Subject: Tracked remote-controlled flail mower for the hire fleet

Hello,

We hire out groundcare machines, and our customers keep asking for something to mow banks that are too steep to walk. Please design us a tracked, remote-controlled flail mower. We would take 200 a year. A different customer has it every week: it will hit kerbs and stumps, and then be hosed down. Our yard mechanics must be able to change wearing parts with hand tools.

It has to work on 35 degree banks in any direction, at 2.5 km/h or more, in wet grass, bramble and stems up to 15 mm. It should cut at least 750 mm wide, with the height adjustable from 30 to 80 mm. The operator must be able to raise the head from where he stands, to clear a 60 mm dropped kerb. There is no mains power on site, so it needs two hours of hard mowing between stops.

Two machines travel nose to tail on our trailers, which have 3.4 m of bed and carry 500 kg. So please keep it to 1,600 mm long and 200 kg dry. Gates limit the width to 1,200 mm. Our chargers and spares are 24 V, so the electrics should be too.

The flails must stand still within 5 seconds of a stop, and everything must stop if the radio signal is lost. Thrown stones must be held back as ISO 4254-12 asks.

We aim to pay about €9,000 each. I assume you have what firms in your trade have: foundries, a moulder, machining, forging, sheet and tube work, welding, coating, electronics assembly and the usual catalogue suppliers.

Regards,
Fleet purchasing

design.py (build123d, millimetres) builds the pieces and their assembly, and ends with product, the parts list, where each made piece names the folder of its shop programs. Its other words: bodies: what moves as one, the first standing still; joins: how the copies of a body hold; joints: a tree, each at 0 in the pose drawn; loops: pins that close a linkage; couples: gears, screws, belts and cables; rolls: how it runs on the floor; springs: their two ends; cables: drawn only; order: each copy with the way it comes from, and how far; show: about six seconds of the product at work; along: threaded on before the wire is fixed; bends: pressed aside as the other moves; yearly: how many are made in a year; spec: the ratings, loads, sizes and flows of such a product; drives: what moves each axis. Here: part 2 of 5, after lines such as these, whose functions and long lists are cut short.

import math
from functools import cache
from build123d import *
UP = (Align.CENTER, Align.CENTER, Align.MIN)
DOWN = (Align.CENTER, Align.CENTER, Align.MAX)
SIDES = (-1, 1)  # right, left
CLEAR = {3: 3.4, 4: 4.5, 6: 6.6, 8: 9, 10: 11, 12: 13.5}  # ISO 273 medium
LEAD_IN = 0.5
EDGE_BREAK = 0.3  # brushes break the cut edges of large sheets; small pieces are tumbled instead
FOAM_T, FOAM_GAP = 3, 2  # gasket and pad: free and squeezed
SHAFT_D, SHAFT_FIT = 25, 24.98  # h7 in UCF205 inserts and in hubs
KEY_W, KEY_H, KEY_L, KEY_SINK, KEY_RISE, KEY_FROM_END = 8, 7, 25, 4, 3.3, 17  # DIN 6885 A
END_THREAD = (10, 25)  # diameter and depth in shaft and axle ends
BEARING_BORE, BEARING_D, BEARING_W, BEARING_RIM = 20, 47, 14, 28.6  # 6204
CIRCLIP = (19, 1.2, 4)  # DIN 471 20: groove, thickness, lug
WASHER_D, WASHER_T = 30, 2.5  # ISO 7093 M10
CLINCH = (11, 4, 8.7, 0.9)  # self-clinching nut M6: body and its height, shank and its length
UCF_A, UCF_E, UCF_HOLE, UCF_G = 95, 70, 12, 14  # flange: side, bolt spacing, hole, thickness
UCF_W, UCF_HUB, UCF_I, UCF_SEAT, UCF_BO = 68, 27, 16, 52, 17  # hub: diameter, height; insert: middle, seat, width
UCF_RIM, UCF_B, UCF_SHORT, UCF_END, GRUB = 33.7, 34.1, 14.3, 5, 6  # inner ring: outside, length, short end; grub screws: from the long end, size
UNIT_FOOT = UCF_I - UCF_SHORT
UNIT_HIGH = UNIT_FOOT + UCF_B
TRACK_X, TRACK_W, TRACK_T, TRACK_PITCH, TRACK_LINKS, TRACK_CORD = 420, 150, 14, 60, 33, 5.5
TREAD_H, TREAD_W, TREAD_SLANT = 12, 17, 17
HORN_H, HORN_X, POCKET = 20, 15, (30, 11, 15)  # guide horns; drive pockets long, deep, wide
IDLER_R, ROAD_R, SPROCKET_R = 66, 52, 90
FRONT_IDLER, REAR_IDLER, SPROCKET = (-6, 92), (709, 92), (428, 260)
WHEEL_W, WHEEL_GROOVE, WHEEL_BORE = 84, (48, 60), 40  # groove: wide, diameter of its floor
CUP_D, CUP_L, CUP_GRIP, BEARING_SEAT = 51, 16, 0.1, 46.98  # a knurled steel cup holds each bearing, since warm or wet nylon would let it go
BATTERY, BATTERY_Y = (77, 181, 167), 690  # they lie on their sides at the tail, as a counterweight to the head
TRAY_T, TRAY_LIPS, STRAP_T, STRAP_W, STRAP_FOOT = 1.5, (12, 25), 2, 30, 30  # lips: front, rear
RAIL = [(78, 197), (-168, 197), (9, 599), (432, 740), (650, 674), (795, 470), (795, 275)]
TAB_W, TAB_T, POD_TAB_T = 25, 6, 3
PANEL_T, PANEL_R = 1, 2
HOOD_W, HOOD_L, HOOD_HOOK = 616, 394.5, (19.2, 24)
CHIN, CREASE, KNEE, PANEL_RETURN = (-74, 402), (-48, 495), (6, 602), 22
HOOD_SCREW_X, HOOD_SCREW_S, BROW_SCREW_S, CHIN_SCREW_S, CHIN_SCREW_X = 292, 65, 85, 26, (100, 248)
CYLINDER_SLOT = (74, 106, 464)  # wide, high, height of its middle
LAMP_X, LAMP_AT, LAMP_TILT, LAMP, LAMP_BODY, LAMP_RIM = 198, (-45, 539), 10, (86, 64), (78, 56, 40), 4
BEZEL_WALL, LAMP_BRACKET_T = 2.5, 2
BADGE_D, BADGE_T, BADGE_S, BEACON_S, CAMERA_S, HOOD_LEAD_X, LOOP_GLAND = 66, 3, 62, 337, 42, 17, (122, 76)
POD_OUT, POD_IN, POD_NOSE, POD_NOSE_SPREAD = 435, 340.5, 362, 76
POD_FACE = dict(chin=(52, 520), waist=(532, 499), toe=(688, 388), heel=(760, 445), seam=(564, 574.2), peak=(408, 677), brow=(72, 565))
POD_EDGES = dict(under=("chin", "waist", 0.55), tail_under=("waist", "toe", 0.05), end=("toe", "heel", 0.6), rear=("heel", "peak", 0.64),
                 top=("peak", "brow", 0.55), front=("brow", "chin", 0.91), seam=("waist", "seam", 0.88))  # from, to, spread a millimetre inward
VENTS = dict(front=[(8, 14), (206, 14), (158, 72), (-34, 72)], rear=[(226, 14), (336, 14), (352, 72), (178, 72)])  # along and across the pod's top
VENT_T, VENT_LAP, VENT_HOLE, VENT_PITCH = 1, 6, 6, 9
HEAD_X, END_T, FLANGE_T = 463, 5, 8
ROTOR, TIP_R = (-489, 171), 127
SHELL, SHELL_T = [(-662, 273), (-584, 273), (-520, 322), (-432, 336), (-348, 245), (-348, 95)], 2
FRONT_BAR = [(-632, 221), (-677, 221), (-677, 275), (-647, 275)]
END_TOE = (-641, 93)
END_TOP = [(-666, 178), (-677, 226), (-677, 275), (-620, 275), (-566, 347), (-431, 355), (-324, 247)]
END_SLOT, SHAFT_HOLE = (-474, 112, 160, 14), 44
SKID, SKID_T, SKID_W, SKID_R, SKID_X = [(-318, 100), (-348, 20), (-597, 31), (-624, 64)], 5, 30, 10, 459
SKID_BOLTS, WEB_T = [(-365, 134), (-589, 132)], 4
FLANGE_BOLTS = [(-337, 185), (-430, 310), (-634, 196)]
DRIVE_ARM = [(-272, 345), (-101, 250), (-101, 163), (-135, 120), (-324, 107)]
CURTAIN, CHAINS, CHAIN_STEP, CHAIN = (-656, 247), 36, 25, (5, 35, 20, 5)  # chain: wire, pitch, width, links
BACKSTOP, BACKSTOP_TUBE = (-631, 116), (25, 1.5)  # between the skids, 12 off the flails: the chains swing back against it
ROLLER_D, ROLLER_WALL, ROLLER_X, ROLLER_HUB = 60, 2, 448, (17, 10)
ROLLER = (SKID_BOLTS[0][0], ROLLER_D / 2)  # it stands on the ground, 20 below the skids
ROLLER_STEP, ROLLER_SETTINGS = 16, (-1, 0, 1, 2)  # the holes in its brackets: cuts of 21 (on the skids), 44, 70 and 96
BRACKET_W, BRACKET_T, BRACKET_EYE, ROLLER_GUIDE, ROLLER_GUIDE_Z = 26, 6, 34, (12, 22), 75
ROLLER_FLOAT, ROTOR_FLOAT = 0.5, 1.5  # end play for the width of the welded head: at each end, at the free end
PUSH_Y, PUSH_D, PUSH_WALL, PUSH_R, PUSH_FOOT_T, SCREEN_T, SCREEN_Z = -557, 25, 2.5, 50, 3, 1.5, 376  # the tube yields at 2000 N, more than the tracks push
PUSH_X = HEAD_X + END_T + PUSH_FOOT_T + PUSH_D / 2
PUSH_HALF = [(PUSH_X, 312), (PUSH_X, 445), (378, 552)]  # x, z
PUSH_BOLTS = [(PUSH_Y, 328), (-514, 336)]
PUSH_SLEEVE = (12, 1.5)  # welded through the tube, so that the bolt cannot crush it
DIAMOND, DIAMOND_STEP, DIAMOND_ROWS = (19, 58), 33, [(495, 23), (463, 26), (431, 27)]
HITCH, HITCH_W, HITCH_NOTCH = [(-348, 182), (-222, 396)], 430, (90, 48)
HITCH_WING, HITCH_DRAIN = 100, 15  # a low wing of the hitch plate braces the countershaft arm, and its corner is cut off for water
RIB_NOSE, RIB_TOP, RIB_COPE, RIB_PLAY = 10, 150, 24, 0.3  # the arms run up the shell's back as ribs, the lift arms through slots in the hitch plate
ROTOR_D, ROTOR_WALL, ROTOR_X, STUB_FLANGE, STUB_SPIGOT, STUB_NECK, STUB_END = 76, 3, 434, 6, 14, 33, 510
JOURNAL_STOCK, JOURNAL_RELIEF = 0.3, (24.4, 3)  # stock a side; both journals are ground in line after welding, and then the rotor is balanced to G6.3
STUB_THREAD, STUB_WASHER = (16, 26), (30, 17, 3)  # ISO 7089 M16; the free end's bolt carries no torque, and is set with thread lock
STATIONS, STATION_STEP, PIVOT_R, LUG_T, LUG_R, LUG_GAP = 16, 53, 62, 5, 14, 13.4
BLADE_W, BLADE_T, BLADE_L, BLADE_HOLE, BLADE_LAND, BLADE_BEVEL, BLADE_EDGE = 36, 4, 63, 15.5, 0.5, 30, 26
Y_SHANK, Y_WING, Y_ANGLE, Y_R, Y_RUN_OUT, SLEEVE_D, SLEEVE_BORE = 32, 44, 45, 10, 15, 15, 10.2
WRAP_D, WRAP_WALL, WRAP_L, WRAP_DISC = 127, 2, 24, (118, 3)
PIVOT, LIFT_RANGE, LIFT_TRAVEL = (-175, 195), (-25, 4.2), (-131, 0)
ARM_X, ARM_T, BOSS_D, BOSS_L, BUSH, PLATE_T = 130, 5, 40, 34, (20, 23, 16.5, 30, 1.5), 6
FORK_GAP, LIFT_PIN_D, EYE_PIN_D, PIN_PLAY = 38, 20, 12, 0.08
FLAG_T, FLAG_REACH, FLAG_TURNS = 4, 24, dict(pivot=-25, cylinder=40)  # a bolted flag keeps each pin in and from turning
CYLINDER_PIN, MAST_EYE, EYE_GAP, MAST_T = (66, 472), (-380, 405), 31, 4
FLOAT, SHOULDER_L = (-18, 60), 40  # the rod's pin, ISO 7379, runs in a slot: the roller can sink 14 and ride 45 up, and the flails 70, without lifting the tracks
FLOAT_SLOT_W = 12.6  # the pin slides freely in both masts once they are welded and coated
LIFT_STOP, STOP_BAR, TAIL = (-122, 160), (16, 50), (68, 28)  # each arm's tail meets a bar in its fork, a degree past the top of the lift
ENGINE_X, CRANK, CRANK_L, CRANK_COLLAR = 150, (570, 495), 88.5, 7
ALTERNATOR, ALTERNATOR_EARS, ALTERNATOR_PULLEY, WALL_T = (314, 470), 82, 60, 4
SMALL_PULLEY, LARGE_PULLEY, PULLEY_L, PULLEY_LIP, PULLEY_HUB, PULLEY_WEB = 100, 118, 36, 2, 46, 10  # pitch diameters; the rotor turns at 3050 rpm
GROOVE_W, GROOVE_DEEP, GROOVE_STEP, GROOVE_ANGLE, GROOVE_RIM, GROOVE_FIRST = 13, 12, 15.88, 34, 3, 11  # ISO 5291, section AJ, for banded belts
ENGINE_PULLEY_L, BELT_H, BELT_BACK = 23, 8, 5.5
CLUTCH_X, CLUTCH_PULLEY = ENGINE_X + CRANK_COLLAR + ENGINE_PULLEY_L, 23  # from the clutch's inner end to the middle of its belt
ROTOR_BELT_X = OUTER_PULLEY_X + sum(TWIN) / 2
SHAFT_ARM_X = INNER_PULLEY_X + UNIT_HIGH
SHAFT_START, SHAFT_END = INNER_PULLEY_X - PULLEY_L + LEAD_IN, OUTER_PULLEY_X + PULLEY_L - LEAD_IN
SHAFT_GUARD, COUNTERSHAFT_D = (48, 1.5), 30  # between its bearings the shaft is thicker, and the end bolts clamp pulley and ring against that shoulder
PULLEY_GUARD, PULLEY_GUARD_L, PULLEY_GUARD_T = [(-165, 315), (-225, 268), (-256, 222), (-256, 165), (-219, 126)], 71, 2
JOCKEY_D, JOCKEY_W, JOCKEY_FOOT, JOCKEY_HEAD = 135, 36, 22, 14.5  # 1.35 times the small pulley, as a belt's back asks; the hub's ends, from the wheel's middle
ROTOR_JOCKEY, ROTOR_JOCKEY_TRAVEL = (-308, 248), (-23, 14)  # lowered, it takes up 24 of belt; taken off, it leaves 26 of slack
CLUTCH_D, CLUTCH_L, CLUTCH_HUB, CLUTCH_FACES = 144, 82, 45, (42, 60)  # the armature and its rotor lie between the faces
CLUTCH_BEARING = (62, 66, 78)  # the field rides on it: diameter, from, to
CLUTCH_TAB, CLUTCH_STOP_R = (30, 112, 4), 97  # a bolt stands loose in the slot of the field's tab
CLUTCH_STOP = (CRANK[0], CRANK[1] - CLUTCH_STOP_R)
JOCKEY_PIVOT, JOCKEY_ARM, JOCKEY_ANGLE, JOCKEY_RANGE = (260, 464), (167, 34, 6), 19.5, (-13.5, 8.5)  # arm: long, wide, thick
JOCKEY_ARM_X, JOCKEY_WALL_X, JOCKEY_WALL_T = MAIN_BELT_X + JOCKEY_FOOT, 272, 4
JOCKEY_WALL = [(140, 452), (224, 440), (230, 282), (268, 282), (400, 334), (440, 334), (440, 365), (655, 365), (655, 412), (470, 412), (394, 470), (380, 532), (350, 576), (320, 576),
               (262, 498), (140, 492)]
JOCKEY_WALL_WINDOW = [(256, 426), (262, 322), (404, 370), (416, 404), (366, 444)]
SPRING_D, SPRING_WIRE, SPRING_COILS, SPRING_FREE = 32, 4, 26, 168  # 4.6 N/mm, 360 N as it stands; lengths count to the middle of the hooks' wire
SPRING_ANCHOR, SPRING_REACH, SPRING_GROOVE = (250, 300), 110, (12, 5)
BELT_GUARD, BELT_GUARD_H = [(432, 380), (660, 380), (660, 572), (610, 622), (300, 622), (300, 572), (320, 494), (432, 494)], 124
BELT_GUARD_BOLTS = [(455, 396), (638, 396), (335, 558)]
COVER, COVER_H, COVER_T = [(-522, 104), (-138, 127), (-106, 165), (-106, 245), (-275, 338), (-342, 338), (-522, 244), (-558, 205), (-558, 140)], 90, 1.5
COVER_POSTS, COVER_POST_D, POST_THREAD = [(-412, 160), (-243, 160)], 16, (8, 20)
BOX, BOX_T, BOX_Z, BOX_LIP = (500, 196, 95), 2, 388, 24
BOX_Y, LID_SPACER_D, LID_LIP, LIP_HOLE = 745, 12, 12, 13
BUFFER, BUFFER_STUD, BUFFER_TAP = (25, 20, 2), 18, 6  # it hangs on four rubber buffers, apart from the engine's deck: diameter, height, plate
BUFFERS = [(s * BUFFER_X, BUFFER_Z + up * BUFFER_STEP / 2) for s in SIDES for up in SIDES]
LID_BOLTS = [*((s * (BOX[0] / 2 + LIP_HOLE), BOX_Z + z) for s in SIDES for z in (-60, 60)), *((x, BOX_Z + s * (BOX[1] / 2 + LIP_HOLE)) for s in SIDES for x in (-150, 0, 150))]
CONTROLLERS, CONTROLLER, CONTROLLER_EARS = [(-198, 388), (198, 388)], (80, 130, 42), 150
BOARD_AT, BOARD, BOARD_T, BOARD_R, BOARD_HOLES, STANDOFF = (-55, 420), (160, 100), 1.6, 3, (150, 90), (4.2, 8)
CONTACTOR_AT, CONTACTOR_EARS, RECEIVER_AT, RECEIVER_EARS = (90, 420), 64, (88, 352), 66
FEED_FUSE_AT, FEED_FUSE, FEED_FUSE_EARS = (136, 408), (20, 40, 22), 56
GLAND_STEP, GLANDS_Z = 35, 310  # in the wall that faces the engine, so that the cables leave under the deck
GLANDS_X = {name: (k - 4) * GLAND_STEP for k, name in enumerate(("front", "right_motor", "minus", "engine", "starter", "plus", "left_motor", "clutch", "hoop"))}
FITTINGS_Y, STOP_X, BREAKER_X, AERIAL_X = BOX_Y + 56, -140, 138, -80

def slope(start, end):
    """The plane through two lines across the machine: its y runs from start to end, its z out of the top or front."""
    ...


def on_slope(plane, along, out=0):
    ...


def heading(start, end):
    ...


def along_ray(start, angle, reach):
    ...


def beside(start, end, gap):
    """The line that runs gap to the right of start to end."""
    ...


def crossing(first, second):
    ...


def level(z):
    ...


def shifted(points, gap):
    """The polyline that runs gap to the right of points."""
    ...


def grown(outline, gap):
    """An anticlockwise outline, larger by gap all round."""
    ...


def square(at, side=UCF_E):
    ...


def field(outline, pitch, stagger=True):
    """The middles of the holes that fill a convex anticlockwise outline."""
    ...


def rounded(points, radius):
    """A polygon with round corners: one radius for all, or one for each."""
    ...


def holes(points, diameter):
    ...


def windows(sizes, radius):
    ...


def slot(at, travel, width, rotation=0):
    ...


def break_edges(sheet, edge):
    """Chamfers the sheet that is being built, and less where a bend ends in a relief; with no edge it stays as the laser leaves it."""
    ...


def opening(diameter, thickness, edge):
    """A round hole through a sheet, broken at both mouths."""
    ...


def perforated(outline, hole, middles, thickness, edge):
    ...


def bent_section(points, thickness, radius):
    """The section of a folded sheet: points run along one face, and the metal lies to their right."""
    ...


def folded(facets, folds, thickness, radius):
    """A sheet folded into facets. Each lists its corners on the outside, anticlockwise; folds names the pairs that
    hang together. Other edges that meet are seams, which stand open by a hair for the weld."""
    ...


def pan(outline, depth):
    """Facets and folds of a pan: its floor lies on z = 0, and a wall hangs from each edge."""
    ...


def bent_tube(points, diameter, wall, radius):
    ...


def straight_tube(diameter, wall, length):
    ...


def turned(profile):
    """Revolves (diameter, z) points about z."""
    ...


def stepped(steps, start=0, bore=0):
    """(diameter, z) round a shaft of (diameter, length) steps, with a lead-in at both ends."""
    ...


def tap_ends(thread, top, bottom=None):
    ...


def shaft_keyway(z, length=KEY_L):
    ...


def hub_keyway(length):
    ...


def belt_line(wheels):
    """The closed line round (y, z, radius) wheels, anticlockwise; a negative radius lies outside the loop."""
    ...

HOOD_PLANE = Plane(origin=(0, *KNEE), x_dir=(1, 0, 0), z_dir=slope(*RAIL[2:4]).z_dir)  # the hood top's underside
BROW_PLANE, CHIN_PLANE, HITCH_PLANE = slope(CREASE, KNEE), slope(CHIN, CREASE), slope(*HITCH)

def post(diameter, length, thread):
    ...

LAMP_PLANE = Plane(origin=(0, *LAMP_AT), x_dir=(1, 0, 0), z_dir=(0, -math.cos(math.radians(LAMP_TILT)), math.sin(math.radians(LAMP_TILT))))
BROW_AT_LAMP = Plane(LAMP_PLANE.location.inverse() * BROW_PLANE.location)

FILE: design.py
LAMP_S = math.dist(CREASE, crossing((CREASE, KNEE), (LAMP_AT, on_slope(LAMP_PLANE, 0, 1))))
CHIN_SCREWS = [(s * x, CHIN_SCREW_S) for s in SIDES for x in CHIN_SCREW_X]
BROW_SCREWS = [(s * HOOD_SCREW_X, BROW_SCREW_S) for s in SIDES]
HOOD_SCREWS = [(s * HOOD_SCREW_X, HOOD_SCREW_S) for s in SIDES]


def make_hood_top(edge=EDGE_BREAK):
    drop, hook = HOOD_HOOK
    with BuildPart() as hood:
        with BuildSketch(Plane.YZ):  # its rear edge hooks under the cross tube
            add(bent_section([(1, PANEL_T), (HOOD_L, PANEL_T), (HOOD_L, -drop), (HOOD_L + hook, -drop)], PANEL_T, PANEL_R))
        extrude(amount=HOOD_W / 2, both=True)
        with Locations(*HOOD_SCREWS, (0, BEACON_S), (0, CAMERA_S)):
            Hole(CLEAR[6] / 2)
        with Locations((HOOD_LEAD_X, BEACON_S), (HOOD_LEAD_X, CAMERA_S)):
            Hole(4)
        break_edges(hood, edge)
    return hood.part


def make_front_panel(edge=EDGE_BREAK):
    wide, high, z = CYLINDER_SLOT
    with BuildPart() as panel:
        with BuildSketch(Plane.YZ):
            add(bent_section([CHIN, CREASE, KNEE, on_slope(HOOD_PLANE, PANEL_RETURN)], PANEL_T, PANEL_R))
        extrude(amount=HOOD_W / 2, both=True)
        with BuildSketch(CHIN_PLANE):
            with Locations(*CHIN_SCREWS):
                Circle(CLEAR[6] / 2)
            with Locations(LOOP_GLAND):
                Circle(16.3 / 2)
        with BuildSketch(BROW_PLANE):
            with Locations(*BROW_SCREWS):
                Circle(CLEAR[6] / 2)
            with Locations(*[(s * LAMP_X, LAMP_S) for s in SIDES]):
                RectangleRounded(LAMP_BODY[0] + 4, LAMP_BODY[1] + 7, 10)
        extrude(amount=-PANEL_T, mode=Mode.SUBTRACT)
        with BuildSketch(Plane(origin=(0, *crossing((CHIN, CREASE), level(z))), x_dir=(1, 0, 0), z_dir=CHIN_PLANE.z_dir + BROW_PLANE.z_dir)):
            SlotOverall(high, wide, 90)
        extrude(amount=15, both=True, mode=Mode.SUBTRACT)
        break_edges(panel, edge)
    return panel.part


def bezel_form(inset):
    with BuildPart() as form:
        with BuildSketch(Plane.XY.offset(-LAMP_RIM)):
            RectangleRounded(LAMP[0] + 8 - 2 * inset, LAMP[1] + 8 - 2 * inset, 15 - inset)
        with BuildSketch(Plane.XY.offset(-50)):
            RectangleRounded(LAMP[0] + 44 - 2 * inset, LAMP[1] + 30 - 2 * inset, 20 - inset)
        loft()
        split(bisect_by=BROW_AT_LAMP)
    return form.part


def bezel_hollow():
    with BuildPart() as hollow:
        add(bezel_form(BEZEL_WALL))
        split(bisect_by=Plane.XY.offset(-LAMP_RIM - BEZEL_WALL), keep=Keep.BOTTOM)
        fillet(hollow.faces().sort_by(Axis.Z)[-1].edges(), BEZEL_WALL / 2)
        with BuildSketch(Plane.XY.offset(-LAMP_RIM)):
            RectangleRounded(LAMP_BODY[0] + 0.6, LAMP_BODY[1] + 0.6, 10)
        extrude(amount=-BEZEL_WALL)
    return hollow.part


def make_lamp_bezel():
    with BuildPart() as bezel:
        add(bezel_form(0))
        add(bezel_hollow(), mode=Mode.SUBTRACT)
    return bezel.part


def make_lamp_bracket():
    leg, back = LAMP_BODY[0] / 2 + 12, -LAMP_BODY[2] - LAMP_BRACKET_T
    with BuildPart() as bracket:
        with BuildSketch(Plane.XZ):
            add(bent_section([(leg, 0), (leg, back), (-leg, back), (-leg, 0)], LAMP_BRACKET_T, LAMP_BRACKET_T))
        extrude(amount=TAB_W / 2, both=True)
        split(bisect_by=BROW_AT_LAMP.offset(-PANEL_T), keep=Keep.BOTTOM)
        Hole(CLEAR[6] / 2)
    return bracket.part


def make_badge():
    with BuildPart() as badge:
        Cylinder(BADGE_D / 2, BADGE_T, align=UP)
    return badge.part


def pod_line(edge, x):
    """Where a facet of the pod lies at x from the middle."""
    start, end, spread = POD_EDGES[edge]
    gap = POD_NOSE_SPREAD if edge == "front" and x == POD_IN else spread * (POD_OUT - x)
    return beside(POD_FACE[start], POD_FACE[end], gap)


def pod_corner(first, second, x):
    return x, *crossing(pod_line(first, x), pod_line(second, x))


POD_TOP = Plane(origin=pod_corner("top", "front", POD_OUT), x_dir=slope(*RAIL[2:4]).y_dir,
                z_dir=slope(*RAIL[2:4]).z_dir + Vector(POD_EDGES["top"][2], 0, 0))  # x runs to the rear, y inward
POD_SEAM = [pod_corner("under", "tail_under", POD_OUT), pod_corner("seam", "rear", POD_OUT), pod_corner("seam", "rear", POD_IN), pod_corner("under", "tail_under", POD_IN)]


def make_left_pod(edge=EDGE_BREAK):
    waist, seam, seam_in, waist_in = POD_SEAM
    chin, chin_nose, chin_in = (pod_corner("front", "under", x) for x in (POD_OUT, POD_NOSE, POD_IN))
    brow, brow_nose, brow_in = (pod_corner("top", "front", x) for x in (POD_OUT, POD_NOSE, POD_IN))
    peak, peak_in = (pod_corner("rear", "top", x) for x in (POD_OUT, POD_IN))
    facets = dict(face=[chin, waist, seam, peak, brow], top=[brow, peak, peak_in, brow_in, brow_nose], front=[chin, brow, brow_nose, chin_nose],
                  nose=[chin_nose, brow_nose, brow_in, chin_in], under=[waist, chin, chin_nose, chin_in, waist_in], rear=[peak, seam, seam_in, peak_in])
    with BuildPart() as pod:
        add(folded(facets, [("face", "top"), ("face", "front"), ("face", "under"), ("face", "rear"), ("front", "nose")], PANEL_T, PANEL_R))
        with BuildSketch(POD_TOP):
            for outline in VENTS.values():
                add(rounded(outline, 2))
        extrude(amount=2 * PANEL_T, both=True, mode=Mode.SUBTRACT)
        break_edges(pod, edge)
    return pod.part


def make_left_pod_tail(edge=EDGE_BREAK):
    waist, seam, seam_in, waist_in = POD_SEAM
    toe, toe_in = (pod_corner("tail_under", "end", x) for x in (POD_OUT, POD_IN))
    heel, heel_in = (pod_corner("end", "rear", x) for x in (POD_OUT, POD_IN))
    facets = dict(face=[waist, toe, heel, seam], rear=[seam, heel, heel_in, seam_in], end=[heel, toe, toe_in, heel_in], under=[toe, waist, waist_in, toe_in])
    with BuildPart() as tail:
        add(folded(facets, [("face", "rear"), ("face", "end"), ("face", "under")], PANEL_T, PANEL_R))
        break_edges(tail, edge)
    return tail.part


def make_right_pod(edge=EDGE_BREAK):
    with BuildPart() as pod:
        add(mirror(make_left_pod(edge), Plane.YZ, mode=Mode.PRIVATE))
    return pod.part


def make_right_pod_tail(edge=EDGE_BREAK):
    with BuildPart() as tail:
        add(mirror(make_left_pod_tail(edge), Plane.YZ, mode=Mode.PRIVATE))
    return tail.part


def vent(outline, edge):
    return perforated(rounded(grown(outline, VENT_LAP), 3), opening(VENT_HOLE, VENT_T, edge), field(grown(outline, -VENT_HOLE / 2), VENT_PITCH), VENT_T, edge)


def make_front_vent(edge=EDGE_BREAK):
    return vent(VENTS["front"], edge)


def make_rear_vent(edge=EDGE_BREAK):
    return vent(VENTS["rear"], edge)


# ---------------------------------------------------------------- head

END_PLATE = [*shifted(SKID, SKID_T + 0.5)[:-1], END_TOE, *END_TOP]
SHELL_L = 2 * HEAD_X - FLANGE_T
CHAINS_X = [(k - (CHAINS - 1) / 2) * CHAIN_STEP for k in range(CHAINS)]


def end_holes():
    """The holes that both ends of the head have."""
    holes([ROTOR], SHAFT_HOLE)
    holes([*square(ROTOR), *SKID_BOLTS], CLEAR[10])
    holes([*PUSH_BOLTS, CURTAIN], CLEAR[8])


def make_end_plate(edge=EDGE_BREAK):
    with BuildPart() as plate:
        with BuildSketch():
            add(rounded(END_PLATE, SKID_R))
            end_holes()
            windows([END_SLOT], 6)
        extrude(amount=END_T)
        break_edges(plate, edge)
    return plate.part


def make_drive_plate(edge=EDGE_BREAK):
    with BuildPart() as plate:
        with BuildSketch():
            add(rounded([*END_PLATE[:-1], *DRIVE_ARM], [0, *[SKID_R] * (len(END_PLATE) + len(DRIVE_ARM) - 3), 0]))
            end_holes()
            holes([PIVOT], SHAFT_HOLE)
            holes(square(PIVOT), CLEAR[10])
            holes([*FLANGE_BOLTS, *COVER_POSTS], CLEAR[8])
            low, high = ROTOR_JOCKEY_TRAVEL
            slot((ROTOR_JOCKEY[0], ROTOR_JOCKEY[1] + (low + high) / 2), high - low, CLEAR[10], 90)
        extrude(amount=END_T)
        break_edges(plate, edge)
    return plate.part


def make_end_flange(edge=EDGE_BREAK):
    low = 162
    with BuildPart() as flange:
        with BuildSketch():  # the rotor goes in through its arch
            add(rounded([(END_TOP[0][0] + 5, low), *END_TOP, (END_TOP[-1][0], low)], SKID_R))
            holes([ROTOR], 2 * TIP_R + 10)
            windows([(ROLLER[0], low, BRACKET_W + 2, 72)], 4)  # room for the roller's bracket
            holes(FLANGE_BOLTS, 8)
            holes([*PUSH_BOLTS, CURTAIN], CLEAR[8])
        extrude(amount=FLANGE_T)
        break_edges(flange, edge)
    return flange.part


def make_head_shell(edge=EDGE_BREAK):
    with BuildPart() as shell:
        with BuildSketch():
            add(bent_section(SHELL, SHELL_T, 4))
        extrude(amount=SHELL_L)
        break_edges(shell, edge)
    return shell.part


def make_front_bar(edge=EDGE_BREAK):
    with BuildPart() as bar:
        with BuildSketch():
            add(bent_section(FRONT_BAR, SHELL_T, SHELL_T))
        extrude(amount=SHELL_L)
        with BuildSketch(Plane.XZ.offset(-FRONT_BAR[0][1])):  # each chain hangs through a slot
            with Locations(*[(CURTAIN[0], HEAD_X + x) for x in CHAINS_X]):
                SlotOverall(CHAIN[2] + 2, CHAIN[0] + 1.5)
        extrude(amount=-SHELL_T, mode=Mode.SUBTRACT)
        break_edges(bar, edge)
    return bar.part


def make_hitch_plate(edge=EDGE_BREAK):
    high, half = math.dist(*HITCH), HITCH_W / 2
    wing = [(SHAFT_ARM_X - HITCH_DRAIN, 0), (SHAFT_ARM_X, HITCH_DRAIN), (SHAFT_ARM_X, HITCH_WING), (half, HITCH_WING)]
    with BuildPart() as plate:
        with BuildSketch():
            add(rounded([(-half, 0), *wing, (half, high), (-half, high)], [0, 0, 0, 0, 20, 4, 4]))
            windows([(0, high, HITCH_NOTCH[0], 2 * HITCH_NOTCH[1])], 20)
            for side in SIDES:
                slot((side * ARM_X, 0), 2 * RIB_TOP, ARM_T + RIB_PLAY, 90)
        extrude(amount=-SHELL_T)
        break_edges(plate, edge)
    return plate.part


TAIL_ANGLE = heading(PIVOT, LIFT_STOP) + math.degrees(math.asin((STOP_BAR[0] + TAIL[1]) / 2 / math.dist(PIVOT, LIFT_STOP))) - LIFT_RANGE[0] + 1
ROD_ANGLE, SLOT_L = heading(CYLINDER_PIN, MAST_EYE), FLOAT[1] - FLOAT[0]
ROD_EYE = along_ray(MAST_EYE, ROD_ANGLE, -FLOAT[0])
RIB = [on_slope(slope(*SHELL[3:5]), 0, RIB_NOSE), *SHELL[3:5]]


def make_lift_arm(edge=EDGE_BREAK):
    back, (y, z) = SHELL[-1][0], PIVOT
    with BuildPart() as arm:
        with BuildSketch():
            add(rounded([(back, 112), (y + 8, z - 30), (y + 24, z + 20), on_slope(HITCH_PLANE, RIB_TOP, -SHELL_T), *RIB], 0))
            with Locations(PIVOT):
                Circle(32)
            SlotCenterPoint(along_ray(PIVOT, TAIL_ANGLE, TAIL[0] / 2), along_ray(PIVOT, TAIL_ANGLE, TAIL[0]), TAIL[1])
            holes([PIVOT], BOSS_D + 0.3)
            holes([(-265, 205)], 80)
            holes([(-335, 288)], 40)
            holes([HITCH[0]], RIB_COPE)  # it clears the hitch plate's weld, and lets water through
        extrude(amount=ARM_T)
        break_edges(arm, edge)
    return arm.part


def make_lift_boss():
    return turned(stepped([(BOSS_D, BOSS_L)], -BOSS_L / 2, BUSH[1]))


def make_mast():
    (y, z), middle, end = (along_ray(MAST_EYE, ROD_ANGLE, reach) for reach in (0, SLOT_L / 2, SLOT_L))
    with BuildPart() as mast:
        with BuildSketch():
            foot = crossing(SHELL[2:4], ((-490, 0), (-490, 1)))
            add(rounded([foot, *SHELL[3:5], (SHELL[4][0], 215), on_slope(HITCH_PLANE, 38), on_slope(HITCH_PLANE, 150), (y + 11, z + 13), (end[0] - 14, end[1] + 10)], 0))
            SlotCenterPoint(middle, end, 36)
            SlotCenterPoint(middle, end, FLOAT_SLOT_W, mode=Mode.SUBTRACT)
            holes([(-350, 320)], 56)
        extrude(amount=MAST_T)
    return mast.part


def make_countershaft_arm(edge=EDGE_BREAK):
    back, (y, z), half = SHELL[-1][0], PIVOT, UCF_A / 2 + 3
    with BuildPart() as arm:
        with BuildSketch():
            add(rounded([(back, 125), (y + half, z - half), (y + half, z + half), (y - half, z + half), *RIB], [0, 12, 12, 40, 0, 0, 0]))
            holes([PIVOT], 40)
            holes(square(PIVOT), CLEAR[10])
            holes([(-302, 182)], 56)
        extrude(amount=END_T)
        break_edges(arm, edge)
    return arm.part


def make_shaft_guard():
    return straight_tube(*SHAFT_GUARD, HEAD_X - 2 - SHAFT_ARM_X - END_T)


def make_pulley_guard():
    with BuildPart() as guard:
        with BuildSketch():
            add(bent_section(PULLEY_GUARD, PULLEY_GUARD_T, 8))
        extrude(amount=PULLEY_GUARD_L)
    return guard.part


def make_lift_pin():
    return turned(stepped([(EYE_PIN_D - PIN_PLAY, FLAG_T), (LIFT_PIN_D - PIN_PLAY, FORK_GAP + 2 * PLATE_T + 2)], -FLAG_T))


def make_cylinder_pin():
    return turned(stepped([(EYE_PIN_D - PIN_PLAY, FLAG_T + EYE_GAP + 2 * PLATE_T + 2)], -FLAG_T))


def make_pin_flag():
    with BuildPart() as flag:
        with BuildSketch():
            SlotCenterPoint((FLAG_REACH / 2, 0), (FLAG_REACH, 0), 18)
            Circle(13)
            holes([(0, 0)], EYE_PIN_D + 0.1)
            holes([(FLAG_REACH, 0)], CLEAR[6])
        extrude(amount=-FLAG_T)
    return flag.part


def make_skid(edge=EDGE_BREAK):
    with BuildPart() as skid:
        with BuildSketch():
            add(bent_section(SKID, SKID_T, SKID_R))
        extrude(amount=SKID_W)
        break_edges(skid, edge)
    return skid.part


def make_skid_web(edge=EDGE_BREAK):
    (rear, top), (front, _) = SKID_BOLTS
    with BuildPart() as web:
        with BuildSketch():
            ears = [(BACKSTOP[0] - 13, BACKSTOP[1] - 13), (BACKSTOP[0] - 18, BACKSTOP[1] + 10), (front - 30, top + 16), (front + 14, top + 16), (front + 34, 62), (rear - 55, 62), (rear - 16, top + 16), (rear + 13, top + 16), (rear + 13, 88)]
            sole = shifted(SKID, SKID_T)
            add(rounded([crossing(sole[:2], level(88)), *sole[1:], *ears], [4, SKID_R, SKID_R, *[6] * (len(ears) + 1)]))
            holes(SKID_BOLTS, CLEAR[10])
            holes([BACKSTOP], 10)  # vents the tube
        extrude(amount=WEB_T)
        break_edges(web, edge)
    return web.part


def make_curtain_backstop():
    return straight_tube(*BACKSTOP_TUBE, 2 * SKID_X)


def make_roller_bracket():
    y, z = ROLLER
    row = [(y, SKID_BOLTS[0][1] + k * ROLLER_STEP) for k in ROLLER_SETTINGS]
    with BuildPart() as bracket:
        with BuildSketch():
            SlotCenterPoint((y, (z + row[-1][1]) / 2), row[-1], BRACKET_W)
            with Locations(ROLLER):
                Circle(BRACKET_EYE / 2)
            holes([ROLLER], BEARING_BORE + 0.2)
            holes(row, CLEAR[10])
        extrude(amount=BRACKET_T)
    return bracket.part


def make_roller_guide():
    with BuildPart() as guide:
        with BuildSketch():
            RectangleRounded(*ROLLER_GUIDE, 1.5)
        extrude(amount=BRACKET_T)
    return guide.part


def make_roller_tube():
    return straight_tube(ROLLER_D, ROLLER_WALL, 2 * (ROLLER_X - ROLLER_HUB[0]))


def make_roller_hub():
    (collar, spigot), seat, plug = ROLLER_HUB, BEARING_SEAT, ROLLER_D - 2 * ROLLER_WALL - 0.3
    return turned([(seat + 1, 0), (ROLLER_D - 1, 0), (ROLLER_D, -0.5), (ROLLER_D, -collar), (plug, -collar), (plug, 0.5 - collar - spigot), (plug - 1, -collar - spigot),
                   (WHEEL_BORE, -collar - spigot), (WHEEL_BORE, -BEARING_W), (seat, -BEARING_W), (seat, -0.5)])


def make_roller_stub():
    return turned(stepped([(BEARING_BORE - 0.02, BEARING_W + 2 + ROLLER_FLOAT), (27, SKID_X - BRACKET_T - ROLLER_X - ROLLER_FLOAT), (BEARING_BORE, BRACKET_T - 1.5)], -BEARING_W - 2))


PUSH_TUBE = [*((-x, z) for x, z in PUSH_HALF), *PUSH_HALF[::-1]]


def make_push_bar():
    with BuildPart() as bar:
        add(bent_tube(PUSH_TUBE, PUSH_D, PUSH_WALL, PUSH_R))
        with Locations((0, PUSH_BOLTS[0][1])):
            Cylinder(PUSH_SLEEVE[0] / 2 + 0.1, 3 * PUSH_X, rotation=(0, 90, 0), mode=Mode.SUBTRACT)
    return bar.part


def make_push_bar_sleeve():
    return straight_tube(*PUSH_SLEEVE, PUSH_D)


def make_push_screen(edge=EDGE_BREAK):
    wide, high = DIAMOND
    rim = shifted(PUSH_TUBE, PUSH_D / 2)
    flank = (wide**2 + high**2) / (2 * wide)  # the diameter of a diamond's two arcs
    with BuildPart() as diamond:
        for s, mode in zip(SIDES, (Mode.ADD, Mode.INTERSECT)):
            with Locations(Location((s * (flank - wide) / 2, 0), (0, 0, 90))):
                add(opening(flank, SCREEN_T, edge), mode=mode)
    outline = rounded([(rim[0][0], SCREEN_Z), *rim[1:-1], (rim[-1][0], SCREEN_Z)], [0, *[PUSH_R - PUSH_D / 2] * 4, 0])
    return perforated(outline, diamond.part, [((k - (count - 1) / 2) * DIAMOND_STEP, z) for z, count in DIAMOND_ROWS for k in range(count)], SCREEN_T, edge)


def make_push_foot():
    (y, z), (rear, high) = PUSH_BOLTS
    with BuildPart() as foot:
        with BuildSketch():
            add(rounded([(y - 12, z - 18), (y + 16, z - 18), (rear + 12, high - 12), (rear + 12, high + 12), (y + 10, high + 12), (y + 10, z + 44), (y - 12, z + 44)], 4))
            holes(PUSH_BOLTS, CLEAR[8])
        extrude(amount=PUSH_FOOT_T)
    return foot.part


# ---------------------------------------------------------------- rotor and flails


def make_rotor_tube():
    return straight_tube(ROTOR_D, ROTOR_WALL, 2 * ROTOR_X)


def stub_neck(play=0):
    return HEAD_X + END_T + UNIT_FOOT - play - ROTOR_X


def rotor_stub(end, thread, play=0, stock=0):
    neck = stub_neck(play)
    journal = neck + JOURNAL_RELIEF[1]
    steps = [(ROTOR_D - 2 * ROTOR_WALL - 0.3, STUB_SPIGOT), (ROTOR_D, STUB_FLANGE), (STUB_NECK, neck - STUB_FLANGE), JOURNAL_RELIEF, (SHAFT_FIT, end - ROTOR_X - journal)]
    with BuildPart() as stub:
        add(turned(stepped(steps, -STUB_SPIGOT)))
        if stock:
            add(turned([(0, journal), (SHAFT_FIT + 2 * stock, journal), (SHAFT_FIT + 2 * stock, end - ROTOR_X - LEAD_IN - stock), (SHAFT_FIT - 2 * LEAD_IN, end - ROTOR_X), (0, end - ROTOR_X)]))
        tap_ends(thread, end - ROTOR_X)
    return stub.part


def make_free_stub(stock=0):
    return rotor_stub(STUB_END, STUB_THREAD, ROTOR_FLOAT, stock)


def make_drive_stub(stock=0):
    with BuildPart() as stub:
        add(rotor_stub(SHAFT_END, END_THREAD, stock=stock))
        add(shaft_keyway(SHAFT_END - ROTOR_X - KEY_FROM_END), mode=Mode.SUBTRACT)
    return stub.part


def make_wrap_disc():
    with BuildPart() as disc:
        Cylinder(WRAP_DISC[0] / 2, WRAP_DISC[1], align=UP)
        Hole(STUB_NECK / 2 + 0.2)
    return disc.part


def make_wrap_ring():
    return straight_tube(WRAP_D, WRAP_WALL, WRAP_L)


def make_flail_lug():
    with BuildPart() as lug:
        with BuildSketch():
            Rectangle(PIVOT_R, 2 * LUG_R, align=(Align.MAX, Align.CENTER))
            Circle(LUG_R)
            holes([(-PIVOT_R, 0)], ROTOR_D)
            holes([(0, 0)], 10.5)
        extrude(amount=LUG_T)
    return lug.part


def bevelled(blank, start, end):
    """Grinds both long edges from start to end along x, so that a worn blade can be turned round."""
    run = BLADE_T / math.tan(math.radians(BLADE_BEVEL))
    with BuildPart() as blade:
        add(blank)
        with BuildSketch(Plane.YZ.offset(start)):
            for s in SIDES:
                add(rounded([(s * BLADE_W / 2, BLADE_LAND), (s * (BLADE_W / 2 - run), BLADE_LAND + BLADE_T), (s * BLADE_W / 2, BLADE_LAND + BLADE_T)], 0))
        extrude(amount=end - start, mode=Mode.SUBTRACT)
    return blade.part


def straight_blank():
    with BuildPart() as blank:
        with BuildSketch():
            Rectangle(BLADE_L, BLADE_W, align=(Align.MIN, Align.CENTER))
            Circle(BLADE_W / 2)
            holes([(0, 0)], BLADE_HOLE)
        extrude(amount=BLADE_T)
    return blank.part


def make_straight_blade():
    return bevelled(straight_blank(), BLADE_EDGE, BLADE_L + 5)


Y_EYE = Plane(Pos(0, 0, BLADE_T) * Rot(0, -Y_ANGLE, 0) * Pos(-Y_SHANK, 0, 0))  # the pivot, on the face that lies against the straight blade


def y_blank():
    with BuildPart() as blank:
        with BuildSketch(Plane.XZ):
            add(bent_section([(Y_EYE.origin.X, Y_EYE.origin.Z), (0, BLADE_T), (Y_WING, BLADE_T)], BLADE_T, Y_R))
        extrude(amount=BLADE_W / 2, both=True)
        with Locations(Y_EYE.location):
            Cylinder(BLADE_W / 2, BLADE_T, align=DOWN)
            Cylinder(BLADE_HOLE / 2, BLADE_T, align=DOWN, mode=Mode.SUBTRACT)
    return blank.part


def make_y_blade():
    return bevelled(y_blank(), -Y_RUN_OUT, Y_WING + 5)


def make_flail_sleeve():
    return turned(stepped([(SLEEVE_D, LUG_GAP)], -LUG_GAP / 2, SLEEVE_BORE))


# ---------------------------------------------------------------- belt drive


COUNTERSHAFT_L, COUNTERSHAFT_JOURNAL = SHAFT_END - SHAFT_START, UCF_B + PULLEY_L - LEAD_IN


def make_countershaft():
    journal = (SHAFT_FIT, COUNTERSHAFT_JOURNAL)
    with BuildPart() as shaft:
        add(turned(stepped([journal, (COUNTERSHAFT_D, COUNTERSHAFT_L - 2 * COUNTERSHAFT_JOURNAL), journal])))
        tap_ends(END_THREAD, COUNTERSHAFT_L, 0)
        for z in (KEY_FROM_END, COUNTERSHAFT_L - KEY_FROM_END):
            add(shaft_keyway(z), mode=Mode.SUBTRACT)
    return shaft.part


JOCKEY_SPACER_L = ROTOR_BELT_X - JOCKEY_FOOT - HEAD_X - END_T


def make_jockey_spacer():
    return turned(stepped([(22, JOCKEY_SPACER_L)], bore=10.5))


MAIN_JOCKEY, SPRING_EYE = (along_ray(JOCKEY_PIVOT, JOCKEY_ANGLE, reach) for reach in (JOCKEY_ARM[0], SPRING_REACH))
HOOK_OFF = (SPRING_GROOVE[0] + SPRING_WIRE) / 2 + 0.05  # from a pin's axis to its hook's wire

SPRING_X, SPRING_L = JOCKEY_ARM_X + STOP_BAR[1] / 2, math.dist(SPRING_ANCHOR, SPRING_EYE) + 2 * HOOK_OFF


def make_jockey_wall(edge=EDGE_BREAK):
    welded = ((140, 452), (140, 492), (440, 334), (440, 365), (655, 365))
    with BuildPart() as wall:
        with BuildSketch():
            add(rounded(JOCKEY_WALL, [0 if at in welded else 10 for at in JOCKEY_WALL]))
            add(rounded(JOCKEY_WALL_WINDOW, 10), mode=Mode.SUBTRACT)
            holes([JOCKEY_PIVOT], LIFT_PIN_D + 0.2)
            holes([SPRING_ANCHOR], STOP_BAR[0] + 0.2)
            holes([CLUTCH_STOP], CLEAR[10])
            holes(BELT_GUARD_BOLTS, CLEAR[6])
            with BuildLine() as swing:  # the arm's spring pin ends its travel in this slot
                CenterArc(JOCKEY_PIVOT, SPRING_REACH, JOCKEY_ANGLE + JOCKEY_RANGE[0], JOCKEY_RANGE[1] - JOCKEY_RANGE[0])
            SlotArc(swing.wire(), STOP_BAR[0] + 1, mode=Mode.SUBTRACT)
        extrude(amount=JOCKEY_WALL_T)
        break_edges(wall, edge)
    return wall.part


def make_jockey_arm():
    long, wide, thick = JOCKEY_ARM
    with BuildPart() as arm:
        with BuildSketch():
            SlotCenterPoint((long / 2, 0), (long, 0), wide)
            Circle(30)
            holes([(0, 0)], BOSS_D + 0.3)
            holes([(long, 0)], CLEAR[10])
            holes([(SPRING_REACH, 0)], STOP_BAR[0] + 0.2)
        extrude(amount=thick)
    return arm.part


JOCKEY_JOURNAL = BOSS_L + 2 * BUSH[4] + 0.5
JOCKEY_COLLAR = JOCKEY_WALL_X - JOCKEY_ARM_X - (BOSS_L + JOCKEY_JOURNAL) / 2


def make_jockey_pin():
    journal, (groove, clip, _) = LIFT_PIN_D - PIN_PLAY, CIRCLIP
    return turned(stepped([(LIFT_PIN_D, JOCKEY_WALL_T - 1), (28, JOCKEY_COLLAR), (journal, JOCKEY_JOURNAL), (groove, clip + 0.1), (journal, 2.5)], 1 - JOCKEY_WALL_T))


def make_spring_pin():
    d, length = STOP_BAR
    half = (d, (length - SPRING_GROOVE[1]) / 2)
    return turned(stepped([half, SPRING_GROOVE, half], -length / 2))


def make_jockey_spring():
    with BuildPart() as spring:
        add(straight_tube(SPRING_D, SPRING_WIRE, SPRING_L))
        with Locations((0, 0, HOOK_OFF), (0, 0, SPRING_L - HOOK_OFF)):
            Cylinder(STOP_BAR[0] / 2 + 1, SPRING_D + 2, rotation=(90, 0, 0), mode=Mode.SUBTRACT)
    return spring.part


def make_engine_belt_guard(edge=EDGE_BREAK):
    facets, folds = pan(BELT_GUARD, BELT_GUARD_H)
    walls = (1, 2, 3, 4)  # rear, top and front
    with BuildPart() as guard:
        add(folded({name: facets[name] for name in ("floor", *walls)}, [folds[k] for k in walls], COVER_T, PANEL_R))
        with Locations(*BELT_GUARD_BOLTS):
            Hole(CLEAR[6] / 2)
        with Locations(CLUTCH_STOP):
            Hole(13)
        break_edges(guard, edge)
    return guard.part


def make_cover_post():
    return post(COVER_POST_D, COVER_H - COVER_T, POST_THREAD)


def make_belt_cover(edge=EDGE_BREAK):
    with BuildPart() as cover:
        add(folded(*pan(COVER, COVER_H - 0.5), COVER_T, PANEL_R))
        with Locations(*COVER_POSTS):
            Hole(CLEAR[8] / 2)
        break_edges(cover, edge)
    return cover.part


# ---------------------------------------------------------------- control box

BOX_PLANE = Plane(origin=(0, BOX_Y, 0), x_dir=(1, 0, 0), z_dir=(0, -1, 0))
BOX_LOW, BOX_HIGH = BOX_Z - BOX[1] / 2, BOX_Z + BOX[1] / 2
UNIT_SCREWS = [*((x, z + s * CONTROLLER_EARS / 2) for x, z in CONTROLLERS for s in SIDES), *((CONTACTOR_AT[0], CONTACTOR_AT[1] + s * CONTACTOR_EARS / 2) for s in SIDES),
               *((RECEIVER_AT[0] + s * RECEIVER_EARS / 2, RECEIVER_AT[1]) for s in SIDES), *((FEED_FUSE_AT[0], FEED_FUSE_AT[1] + s * FEED_FUSE_EARS / 2) for s in SIDES)]
STANDOFFS = [(BOARD_AT[0] + a * BOARD_HOLES[0] / 2, BOARD_AT[1] + b * BOARD_HOLES[1] / 2) for a in (-1, 0, 1) for b in SIDES]


def make_control_box(edge=EDGE_BREAK):
    """A hat section; its two ends are welded in, and the lips are ground flush for the gasket. Clinched studs and blind standoffs close their holes."""
    lip = BOX_T - BOX[2]
    with BuildPart() as box:
        with BuildSketch(Plane.YZ):
            add(bent_section([(BOX_LOW - BOX_LIP, lip), (BOX_LOW, lip), (BOX_LOW, 0), (BOX_HIGH, 0), (BOX_HIGH, lip), (BOX_HIGH + BOX_LIP, lip)], BOX_T, BOX_T))
        extrude(amount=BOX[0] / 2 + BOX_LIP, both=True)
        for places, d in ((BUFFERS + LID_BOLTS[4:], CLINCH[2]), (UNIT_SCREWS, 4), (STANDOFFS, STANDOFF[0]), ([(x, GLANDS_Z) for x in GLANDS_X.values()], 20.3)):
            with Locations(*places):
                Hole(d / 2)
        with BuildSketch(Plane.XZ.offset(-BOX_LOW)):
            with Locations((0, BOX_Y - FITTINGS_Y)):
                Circle(12.3 / 2)  # breather
        with BuildSketch(Plane.XZ.offset(-BOX_HIGH)):
            for x, d in ((STOP_X, 22.3), (BREAKER_X, 22.3), (AERIAL_X, CLEAR[6])):
                with Locations((x, BOX_Y - FITTINGS_Y)):
                    Circle(d / 2)
        extrude(amount=2 * BOX_T, both=True, mode=Mode.SUBTRACT)
        break_edges(box, edge)
    return box.part


def make_control_box_end():
    """The lid is bolted to its lip."""
    inside = BOX[0] / 2 - BOX_T
    with BuildPart() as end:
        with BuildSketch(Plane.XZ):
            add(bent_section([(BOX[0] / 2 + BOX_LIP, -BOX[2]), (inside, -BOX[2]), (inside, -BOX_T)], BOX_T, BOX_T))
        extrude(amount=BOX[1] / 2 - BOX_T - 0.05, both=True)
        fillet(end.edges().filter_by(Axis.X).group_by(Axis.Z)[-1], BOX_T)
        with Locations(*[(x, z - BOX_Z) for x, z in LID_BOLTS[2:4]]):
            Hole(CLINCH[2] / 2)
    return end.part


def make_control_box_lid(edge=EDGE_BREAK):
    half = BOX[1] / 2 + BOX_LIP + 2 * BOX_T + 0.5
    with BuildPart() as lid:
        with BuildSketch(Plane.YZ):
            add(bent_section([(half, LID_LIP), (half, -BOX_T), (-half, -BOX_T), (-half, LID_LIP)], BOX_T, BOX_T))
        extrude(amount=BOX[0] / 2 + BOX_LIP, both=True)
        with Locations(*[(x, z - BOX_Z) for x, z in LID_BOLTS]):
            Hole(CLEAR[6] / 2)
        break_edges(lid, edge)
    return lid.part


def make_lid_gasket():
    with BuildPart() as gasket:
        with BuildSketch():
            RectangleRounded(BOX[0] + 2 * BOX_LIP, BOX[1] + 2 * BOX_LIP, 2)
            RectangleRounded(BOX[0] - 8, BOX[1] - 8, 4, mode=Mode.SUBTRACT)
            holes([(x, z - BOX_Z) for x, z in LID_BOLTS], LID_SPACER_D)
        extrude(amount=FOAM_T)
    return gasket.part


def make_control_board():
    with BuildPart() as board:
        with BuildSketch():
            RectangleRounded(*BOARD, BOARD_R)
            holes(GridLocations(BOARD_HOLES[0] / 2, BOARD_HOLES[1], 3, 2).local_locations, 3.2)
        extrude(amount=BOARD_T)
    return board.part


# ---------------------------------------------------------------- bought: fasteners and bearings

HEX = {4: (7, 4.6, 10, 4.6), 6: (10, 6.6, 14.2, 6), 8: (13, 8.1, 18, 8), 10: (15, 9.2, 22.3, 10), 12: (16, 11.5, 26.6, 12)}  # DIN 6921, 6923: flats, head, flange, nut
WELD_NUT = {6: (11, 5), 10: (17, 8)}  # flats, height


def hexagon(flats, high, z=0):
    with BuildPart() as prism:
        with BuildSketch(Plane.XY.offset(z)):
            RegularPolygon(flats / 2, 6, major_radius=False)
        extrude(amount=high)
    return prism.part


def shank(d, length):
    return turned([(0, 0), (d, 0), (d, 0.6 - length), (d - 1.2, -length), (0, -length)])


def flanged_hexagon(d, high):
    flats, _, flange, _ = HEX[d]
    with BuildPart() as head:
        add(hexagon(flats, high))
        add(turned([(0, 0), (flange, 0), (flange, 0.15 * d), (flats - 1, 0.3 * d), (0, 0.3 * d)]))
    return head.part


@cache
def flange_bolt(d, length):
    with BuildPart() as bolt:
        add(flanged_hexagon(d, HEX[d][1]))
        add(shank(d, length))
    return bolt.part


@cache
def flange_nut(d):
    with BuildPart() as nut:
        add(flanged_hexagon(d, HEX[d][3]))
        Hole(d / 2)
    return nut.part


@cache
def hex_bolt(length, d=10):  # ISO 4017
    with BuildPart() as bolt:
        add(hexagon(*{10: (16, 6.4), 16: (24, 10)}[d]))
        add(shank(d, length))
    return bolt.part


@cache
def hex_nut(locking=False):  # ISO 4032 or ISO 7040 M10
    with BuildPart() as nut:
        add(hexagon(16, 8.4))
        if locking:
            Cylinder(7.2, 11.4, align=UP)
        Hole(5)
    return nut.part


@cache
def weld_nut(d):  # DIN 929
    with BuildPart() as nut:
        add(hexagon(*WELD_NUT[d]))
        Hole(d / 2)
    return nut.part


def make_clinch_nut():
    body, high, spigot, long = CLINCH
    return turned([(6, -long), (spigot, -long), (spigot, 0), (body, 0), (body, high), (6, high)])


@cache
def round_screw(d, length, head, high):  # ISO 7380, ISO 7045
    with BuildPart() as screw:
        add(turned([(0, 0), (head, 0), (head, 0.25 * high), (0.8 * head, 0.7 * high), (0.5 * head, high), (0, high)]))
        add(hexagon(0.6 * d, high, 0.4 * high), mode=Mode.SUBTRACT)
        add(shank(d, length))
    return screw.part


def make_float_pin():  # ISO 7379, 12 x M10; the shoulder seats on z = 0
    with BuildPart() as screw:
        add(turned([(0, SHOULDER_L + 9), (18, SHOULDER_L + 9), (18, SHOULDER_L), (EYE_PIN_D - 0.03, SHOULDER_L), (EYE_PIN_D - 0.03, 0), (0, 0)]))
        add(shank(10, 16))
        add(hexagon(6, 5, SHOULDER_L + 4), mode=Mode.SUBTRACT)
    return screw.part


@cache
def ring(outer, inner, high):
    return straight_tube(outer, (outer - inner) / 2, high)


def make_circlip():
    groove, thick, lug = CIRCLIP
    with BuildPart() as clip:
        with BuildSketch():
            with Locations((0, 0.13 * lug)):
                Circle(groove / 2 + 0.52 * lug)
            with Locations((0, -groove / 2 - lug / 4)):
                Rectangle(2.9 * lug, 1.3 * lug)
                Rectangle(0.9 * lug, 3 * lug, mode=Mode.SUBTRACT)
            holes([(0, 0)], groove)
        extrude(amount=thick)
    return clip.part


def make_key(length=KEY_L):
    with BuildPart() as key:
        with BuildSketch():
            SlotOverall(length, KEY_W)
        extrude(amount=KEY_H)
    return key.part


def make_bush():
    bore, outer, length, flange, thick = BUSH
    return turned([(bore, thick), (flange, thick), (flange, 0), (outer, 0), (outer, thick - length), (bore, thick - length)])


def make_unit_housing():
    with BuildPart() as housing:
        with BuildSketch():
            RectangleRounded(UCF_A, UCF_A, (UCF_A - UCF_E) / 2)
            holes(square((0, 0)), UCF_HOLE)
        extrude(amount=UCF_G)
        fillet(housing.faces().sort_by(Axis.Z)[-1].outer_wire().edges(), 1.5)
        with Locations((0, 0, UCF_G)):
            Cone(UCF_W / 2, UCF_W / 2 - 2.5, UCF_HUB - UCF_G, align=UP)
        with Locations((0, 0, (UCF_G + UCF_HUB) / 2 + 1)):
            Cylinder(3, UCF_W / 2 + 8, rotation=(-90, 0, 0), align=UP)  # grease nipple
        with Locations((0, 0, UCF_I)):
            Sphere(UCF_SEAT / 2 + 0.02, mode=Mode.SUBTRACT)
    return housing.part


def make_unit_outer_ring():
    with BuildPart() as outer:
        with Locations((0, 0, UCF_I)):
            Sphere(UCF_SEAT / 2)
            Cylinder(UCF_SEAT, UCF_BO, mode=Mode.INTERSECT)
        Hole(UCF_RIM / 2 + 0.05)
    return outer.part


GRUBS = [Pos(0, 0, UNIT_HIGH - UCF_END) * Rot(0, 0, turn) * Pos(SHAFT_FIT / 2 + GRUB, 0) * Rot(0, 90, 0) for turn in (30, 150)]


def make_unit_inner_ring(grubs=GRUBS):
    with BuildPart() as inner:
        add(turned(stepped([(UCF_RIM, UCF_B)], UNIT_FOOT, SHAFT_D)))
        for grub in grubs:
            with Locations(grub):
                Cylinder(GRUB / 2, 2 * GRUB, align=DOWN, mode=Mode.SUBTRACT)
    return inner.part


def make_grub_screw():  # ISO 4026
    with BuildPart() as screw:
        add(shank(GRUB, GRUB))
        add(hexagon(GRUB / 2, 2, -2), mode=Mode.SUBTRACT)
    return screw.part


def make_tube_cap(d, wall):
    """Its ribbed plug, along -z, is pressed into the tube's end."""
    return turned(stepped([(d - 2 * wall + 0.04, 9), (d, 3)], start=-9))


def make_battery_pad():
    with BuildPart() as pad:
        Box(2 * BATTERY[2] - 10, STRAP_W, FOAM_T, align=DOWN)
    return pad.part


def make_buffer_stud_plate():
    d, _, plate = BUFFER
    with BuildPart() as end:
        Cylinder(d / 2 - 0.3, plate, align=UP)
        add(shank(6, BUFFER_STUD))
    return end.part


def make_buffer_rubber():
    d, high, plate = BUFFER
    return turned([(0, plate), (d, plate), (d, high - plate), (9.4, high - plate), (9.4, high - BUFFER_TAP - 1), (0, high - BUFFER_TAP - 1)])


def make_buffer_nut_plate():
    d, high, plate = BUFFER
    floor = high - BUFFER_TAP
    return turned([(0, floor - 1), (9.4, floor - 1), (9.4, high - plate), (d - 0.6, high - plate), (d - 0.6, high), (6, high), (6, floor), (0, floor)])


def make_chain():
    wire, pitch, wide, links = CHAIN
    with BuildPart() as link:
        with BuildSketch(Plane.XZ, mode=Mode.PRIVATE) as path:
            SlotOverall(pitch + wire, wide - wire, 90)
        with BuildSketch():
            with Locations(((wide - wire) / 2, 0)):
                Circle(wire / 2)
        sweep(path=path.sketch.face().outer_wire())
    return Part([Location((0, 0, -pitch / 2 - k * (pitch - 0.02)), (0, 0, 90 * (k % 2))) * link.part.solid() for k in range(links)])


# ---------------------------------------------------------------- bought: tracks, belts and drives


def track_line(out):
    return belt_line([(*SPROCKET, SPROCKET_R + out), (*FRONT_IDLER, IDLER_R + out), (*REAR_IDLER, IDLER_R + out)])


TOOTH_AT = heading(SPROCKET, tuple(track_line(0)[1][0][0]))  # a tooth stands where the track leaves the sprocket


def make_track():
    cord, runs = track_line(TRACK_CORD)
    first = cord.param_at_point(runs[0][0])
    way = 1 if cord.tangent_at(first).dot(runs[0][1] - runs[0][0]) > 0 else -1

    def stations(offset):
        """Frames on the track's inner face, one a link: x along the track, y inward."""
        places = [(first + way * (k + offset) / TRACK_LINKS) % 1 for k in range(TRACK_LINKS)]
        return [Plane(origin=cord.position_at(u), x_dir=cord.tangent_at(u) * way, z_dir=(0, 0, 1)).location * Pos(0, TRACK_CORD) for u in places]

    with BuildPart() as lug:  # half a chevron
        with BuildSketch(Plane.ZY):
            add(rounded([(-2, -TRACK_T + 6), (1, -TRACK_T - TREAD_H), (58, -TRACK_T - TREAD_H), (73, -TRACK_T + 0.5), (73, -TRACK_T + 6)], 0))
        extrude(amount=TREAD_W / 2, both=True)
    with BuildPart() as horn:
        with BuildSketch():
            add(rounded([(-13, -4), (13, -4), (6, HORN_H), (-6, HORN_H)], 0))
        extrude(amount=6, both=True)
    with BuildPart() as track:
        with BuildSketch():
            add(Face(track_line(TRACK_T)[0]))
            add(Face(track_line(0)[0]), mode=Mode.SUBTRACT)
        extrude(amount=TRACK_W / 2, both=True)
        chevron = Pos(10, 0, 0) * Rot(0, -TREAD_SLANT, 0)
        with Locations(*(p * chevron for p in stations(0.25)), *(p * Pos(10, 0, 0) * Rot(0, 180 + TREAD_SLANT, 0) for p in stations(0.75))):
            add(lug.part)
        extrude(Face(track_line(TRACK_T + TREAD_H)[0]), TRACK_W / 2, both=True, mode=Mode.INTERSECT)
        with Locations(*(p * Pos(0, 0, s * HORN_X) for p in stations(0.5) for s in SIDES)):
            add(horn.part)
        with Locations(*stations(0)):
            Box(POCKET[0], 2 * POCKET[1], POCKET[2], mode=Mode.SUBTRACT)
    return track.part


def groove_section(pitch_d, z, deep=GROOVE_DEEP):
    """(diameter, z) down one flank of a groove and up the other."""
    rim, floor = pitch_d + 2 * GROOVE_RIM, GROOVE_W / 2 - deep * math.tan(math.radians(GROOVE_ANGLE / 2))
    return [(rim, z - GROOVE_W / 2), (rim - 2 * deep, z - floor), (rim - 2 * deep, z + floor), (rim, z + GROOVE_W / 2)]


def pulley_face(pitch_d, length, grooves):
    """(diameter, z) from the bore, over the lip that a bearing's ring or a collar meets, to the rim's far edge."""
    rim = pitch_d + 2 * GROOVE_RIM
    return [(SHAFT_D, LEAD_IN), (SHAFT_D + 2 * LEAD_IN, 0), (36, 0), (36, PULLEY_LIP), (rim - 1, PULLEY_LIP), (rim, PULLEY_LIP + 0.5),
            *(p for z in grooves for p in groove_section(pitch_d, z)), (rim, length - 0.5), (rim - 1, length)]


def pulley(pitch_d, length, grooves):
    dish, web = pitch_d - 2 * GROOVE_DEEP - 4, PULLEY_LIP + PULLEY_WEB
    with BuildPart() as wheel:
        add(turned([*pulley_face(pitch_d, length, grooves), (dish, length), (dish - 2, web), (PULLEY_HUB + 2, web), (PULLEY_HUB, length), (SHAFT_D, length)]))
        hub_keyway(length)
    return wheel.part


CLUTCH_SEAT = ENGINE_X + CRANK_L + LEAD_IN - CLUTCH_X  # where the end bolt's washer lies


def clutch_bearing(play):
    d, start, end = CLUTCH_BEARING
    return turned([(CLUTCH_HUB - 1, start - play), (d + play, start - play), (d + play, end + play), (CLUTCH_HUB - 1, end + play)])


def make_clutch_rotor():
    near, far = CLUTCH_FACES
    face = pulley_face(SMALL_PULLEY, near, [CLUTCH_PULLEY + s * GROOVE_STEP / 2 for s in SIDES])
    with BuildPart() as rotor:
        add(turned([*face, (SMALL_PULLEY + 2 * GROOVE_RIM - 1, near + 2), (CLUTCH_D - 4, near + 2), (CLUTCH_D - 4, far), (CLUTCH_HUB, far), (CLUTCH_HUB, CLUTCH_L), (WASHER_D + 4, CLUTCH_L),
                    (WASHER_D + 4, CLUTCH_SEAT), (SHAFT_D, CLUTCH_SEAT)]))
        add(clutch_bearing(0))
        hub_keyway(CLUTCH_SEAT)
    return rotor.part


def make_clutch_field():
    (wide, reach, thick), start = CLUTCH_TAB, CLUTCH_FACES[1] + 0.5
    with BuildPart() as coil:
        add(turned(stepped([(CLUTCH_D, CLUTCH_L - start)], start, CLUTCH_HUB + 0.1)))
        with BuildSketch(Plane.XY.offset(CLUTCH_L - 3 * thick)):
            add(rounded([(-wide / 2, -CLUTCH_HUB), (-wide / 2, -reach), (wide / 2, -reach), (wide / 2, -CLUTCH_HUB)], 6))
            slot((0, -CLUTCH_STOP_R), 6, CLEAR[10], 90)
        extrude(amount=thick)
        add(clutch_bearing(0.1), mode=Mode.SUBTRACT)
    return coil.part


def v_belt(wheels, ribs):
    """Section A; two ribs are banded together by their backs."""
    line, runs = belt_line(wheels)
    start, end = runs[0]
    foot = GROOVE_W / 2 - BELT_H * math.tan(math.radians(GROOVE_ANGLE / 2))
    back = BELT_BACK if len(ribs) > 1 else GROOVE_RIM + 1
    teeth = [p for z in ribs for p in ((GROOVE_RIM + 0.5, z - GROOVE_W / 2), (GROOVE_RIM, z - GROOVE_W / 2), (GROOVE_RIM - BELT_H, z - foot),
                                       (GROOVE_RIM - BELT_H, z + foot), (GROOVE_RIM, z + GROOVE_W / 2), (GROOVE_RIM + 0.5, z + GROOVE_W / 2))]
    with BuildPart() as belt:
        with BuildSketch(Plane(origin=start, x_dir=(end - start).cross(Vector(0, 0, 1)), z_dir=end - start)):
            add(rounded([(back, teeth[0][1]), *teeth[1:-1], (back, teeth[-1][1])], 0))
        sweep(path=line)
    return belt.part


TWIN_RIBS = (-GROOVE_STEP / 2, GROOVE_STEP / 2)
JOCKEY_PITCH_R = -JOCKEY_D / 2 - BELT_BACK


def make_main_belt():
    return v_belt([(*PIVOT, LARGE_PULLEY / 2), (*CRANK, SMALL_PULLEY / 2), (*MAIN_JOCKEY, JOCKEY_PITCH_R)], TWIN_RIBS)


def make_rotor_belt():
    return v_belt([(*ROTOR, SMALL_PULLEY / 2), (*PIVOT, SMALL_PULLEY / 2), (*ROTOR_JOCKEY, JOCKEY_PITCH_R)], TWIN_RIBS)


def make_alternator_belt():
    return v_belt([(*ALTERNATOR, ALTERNATOR_PULLEY / 2), (*CRANK, SMALL_PULLEY / 2)], [0])


def make_jockey_hub():
    return turned(stepped([(20, JOCKEY_FOOT - 12), (26, 24), (20, JOCKEY_HEAD - 12)], -JOCKEY_FOOT, 10.2))
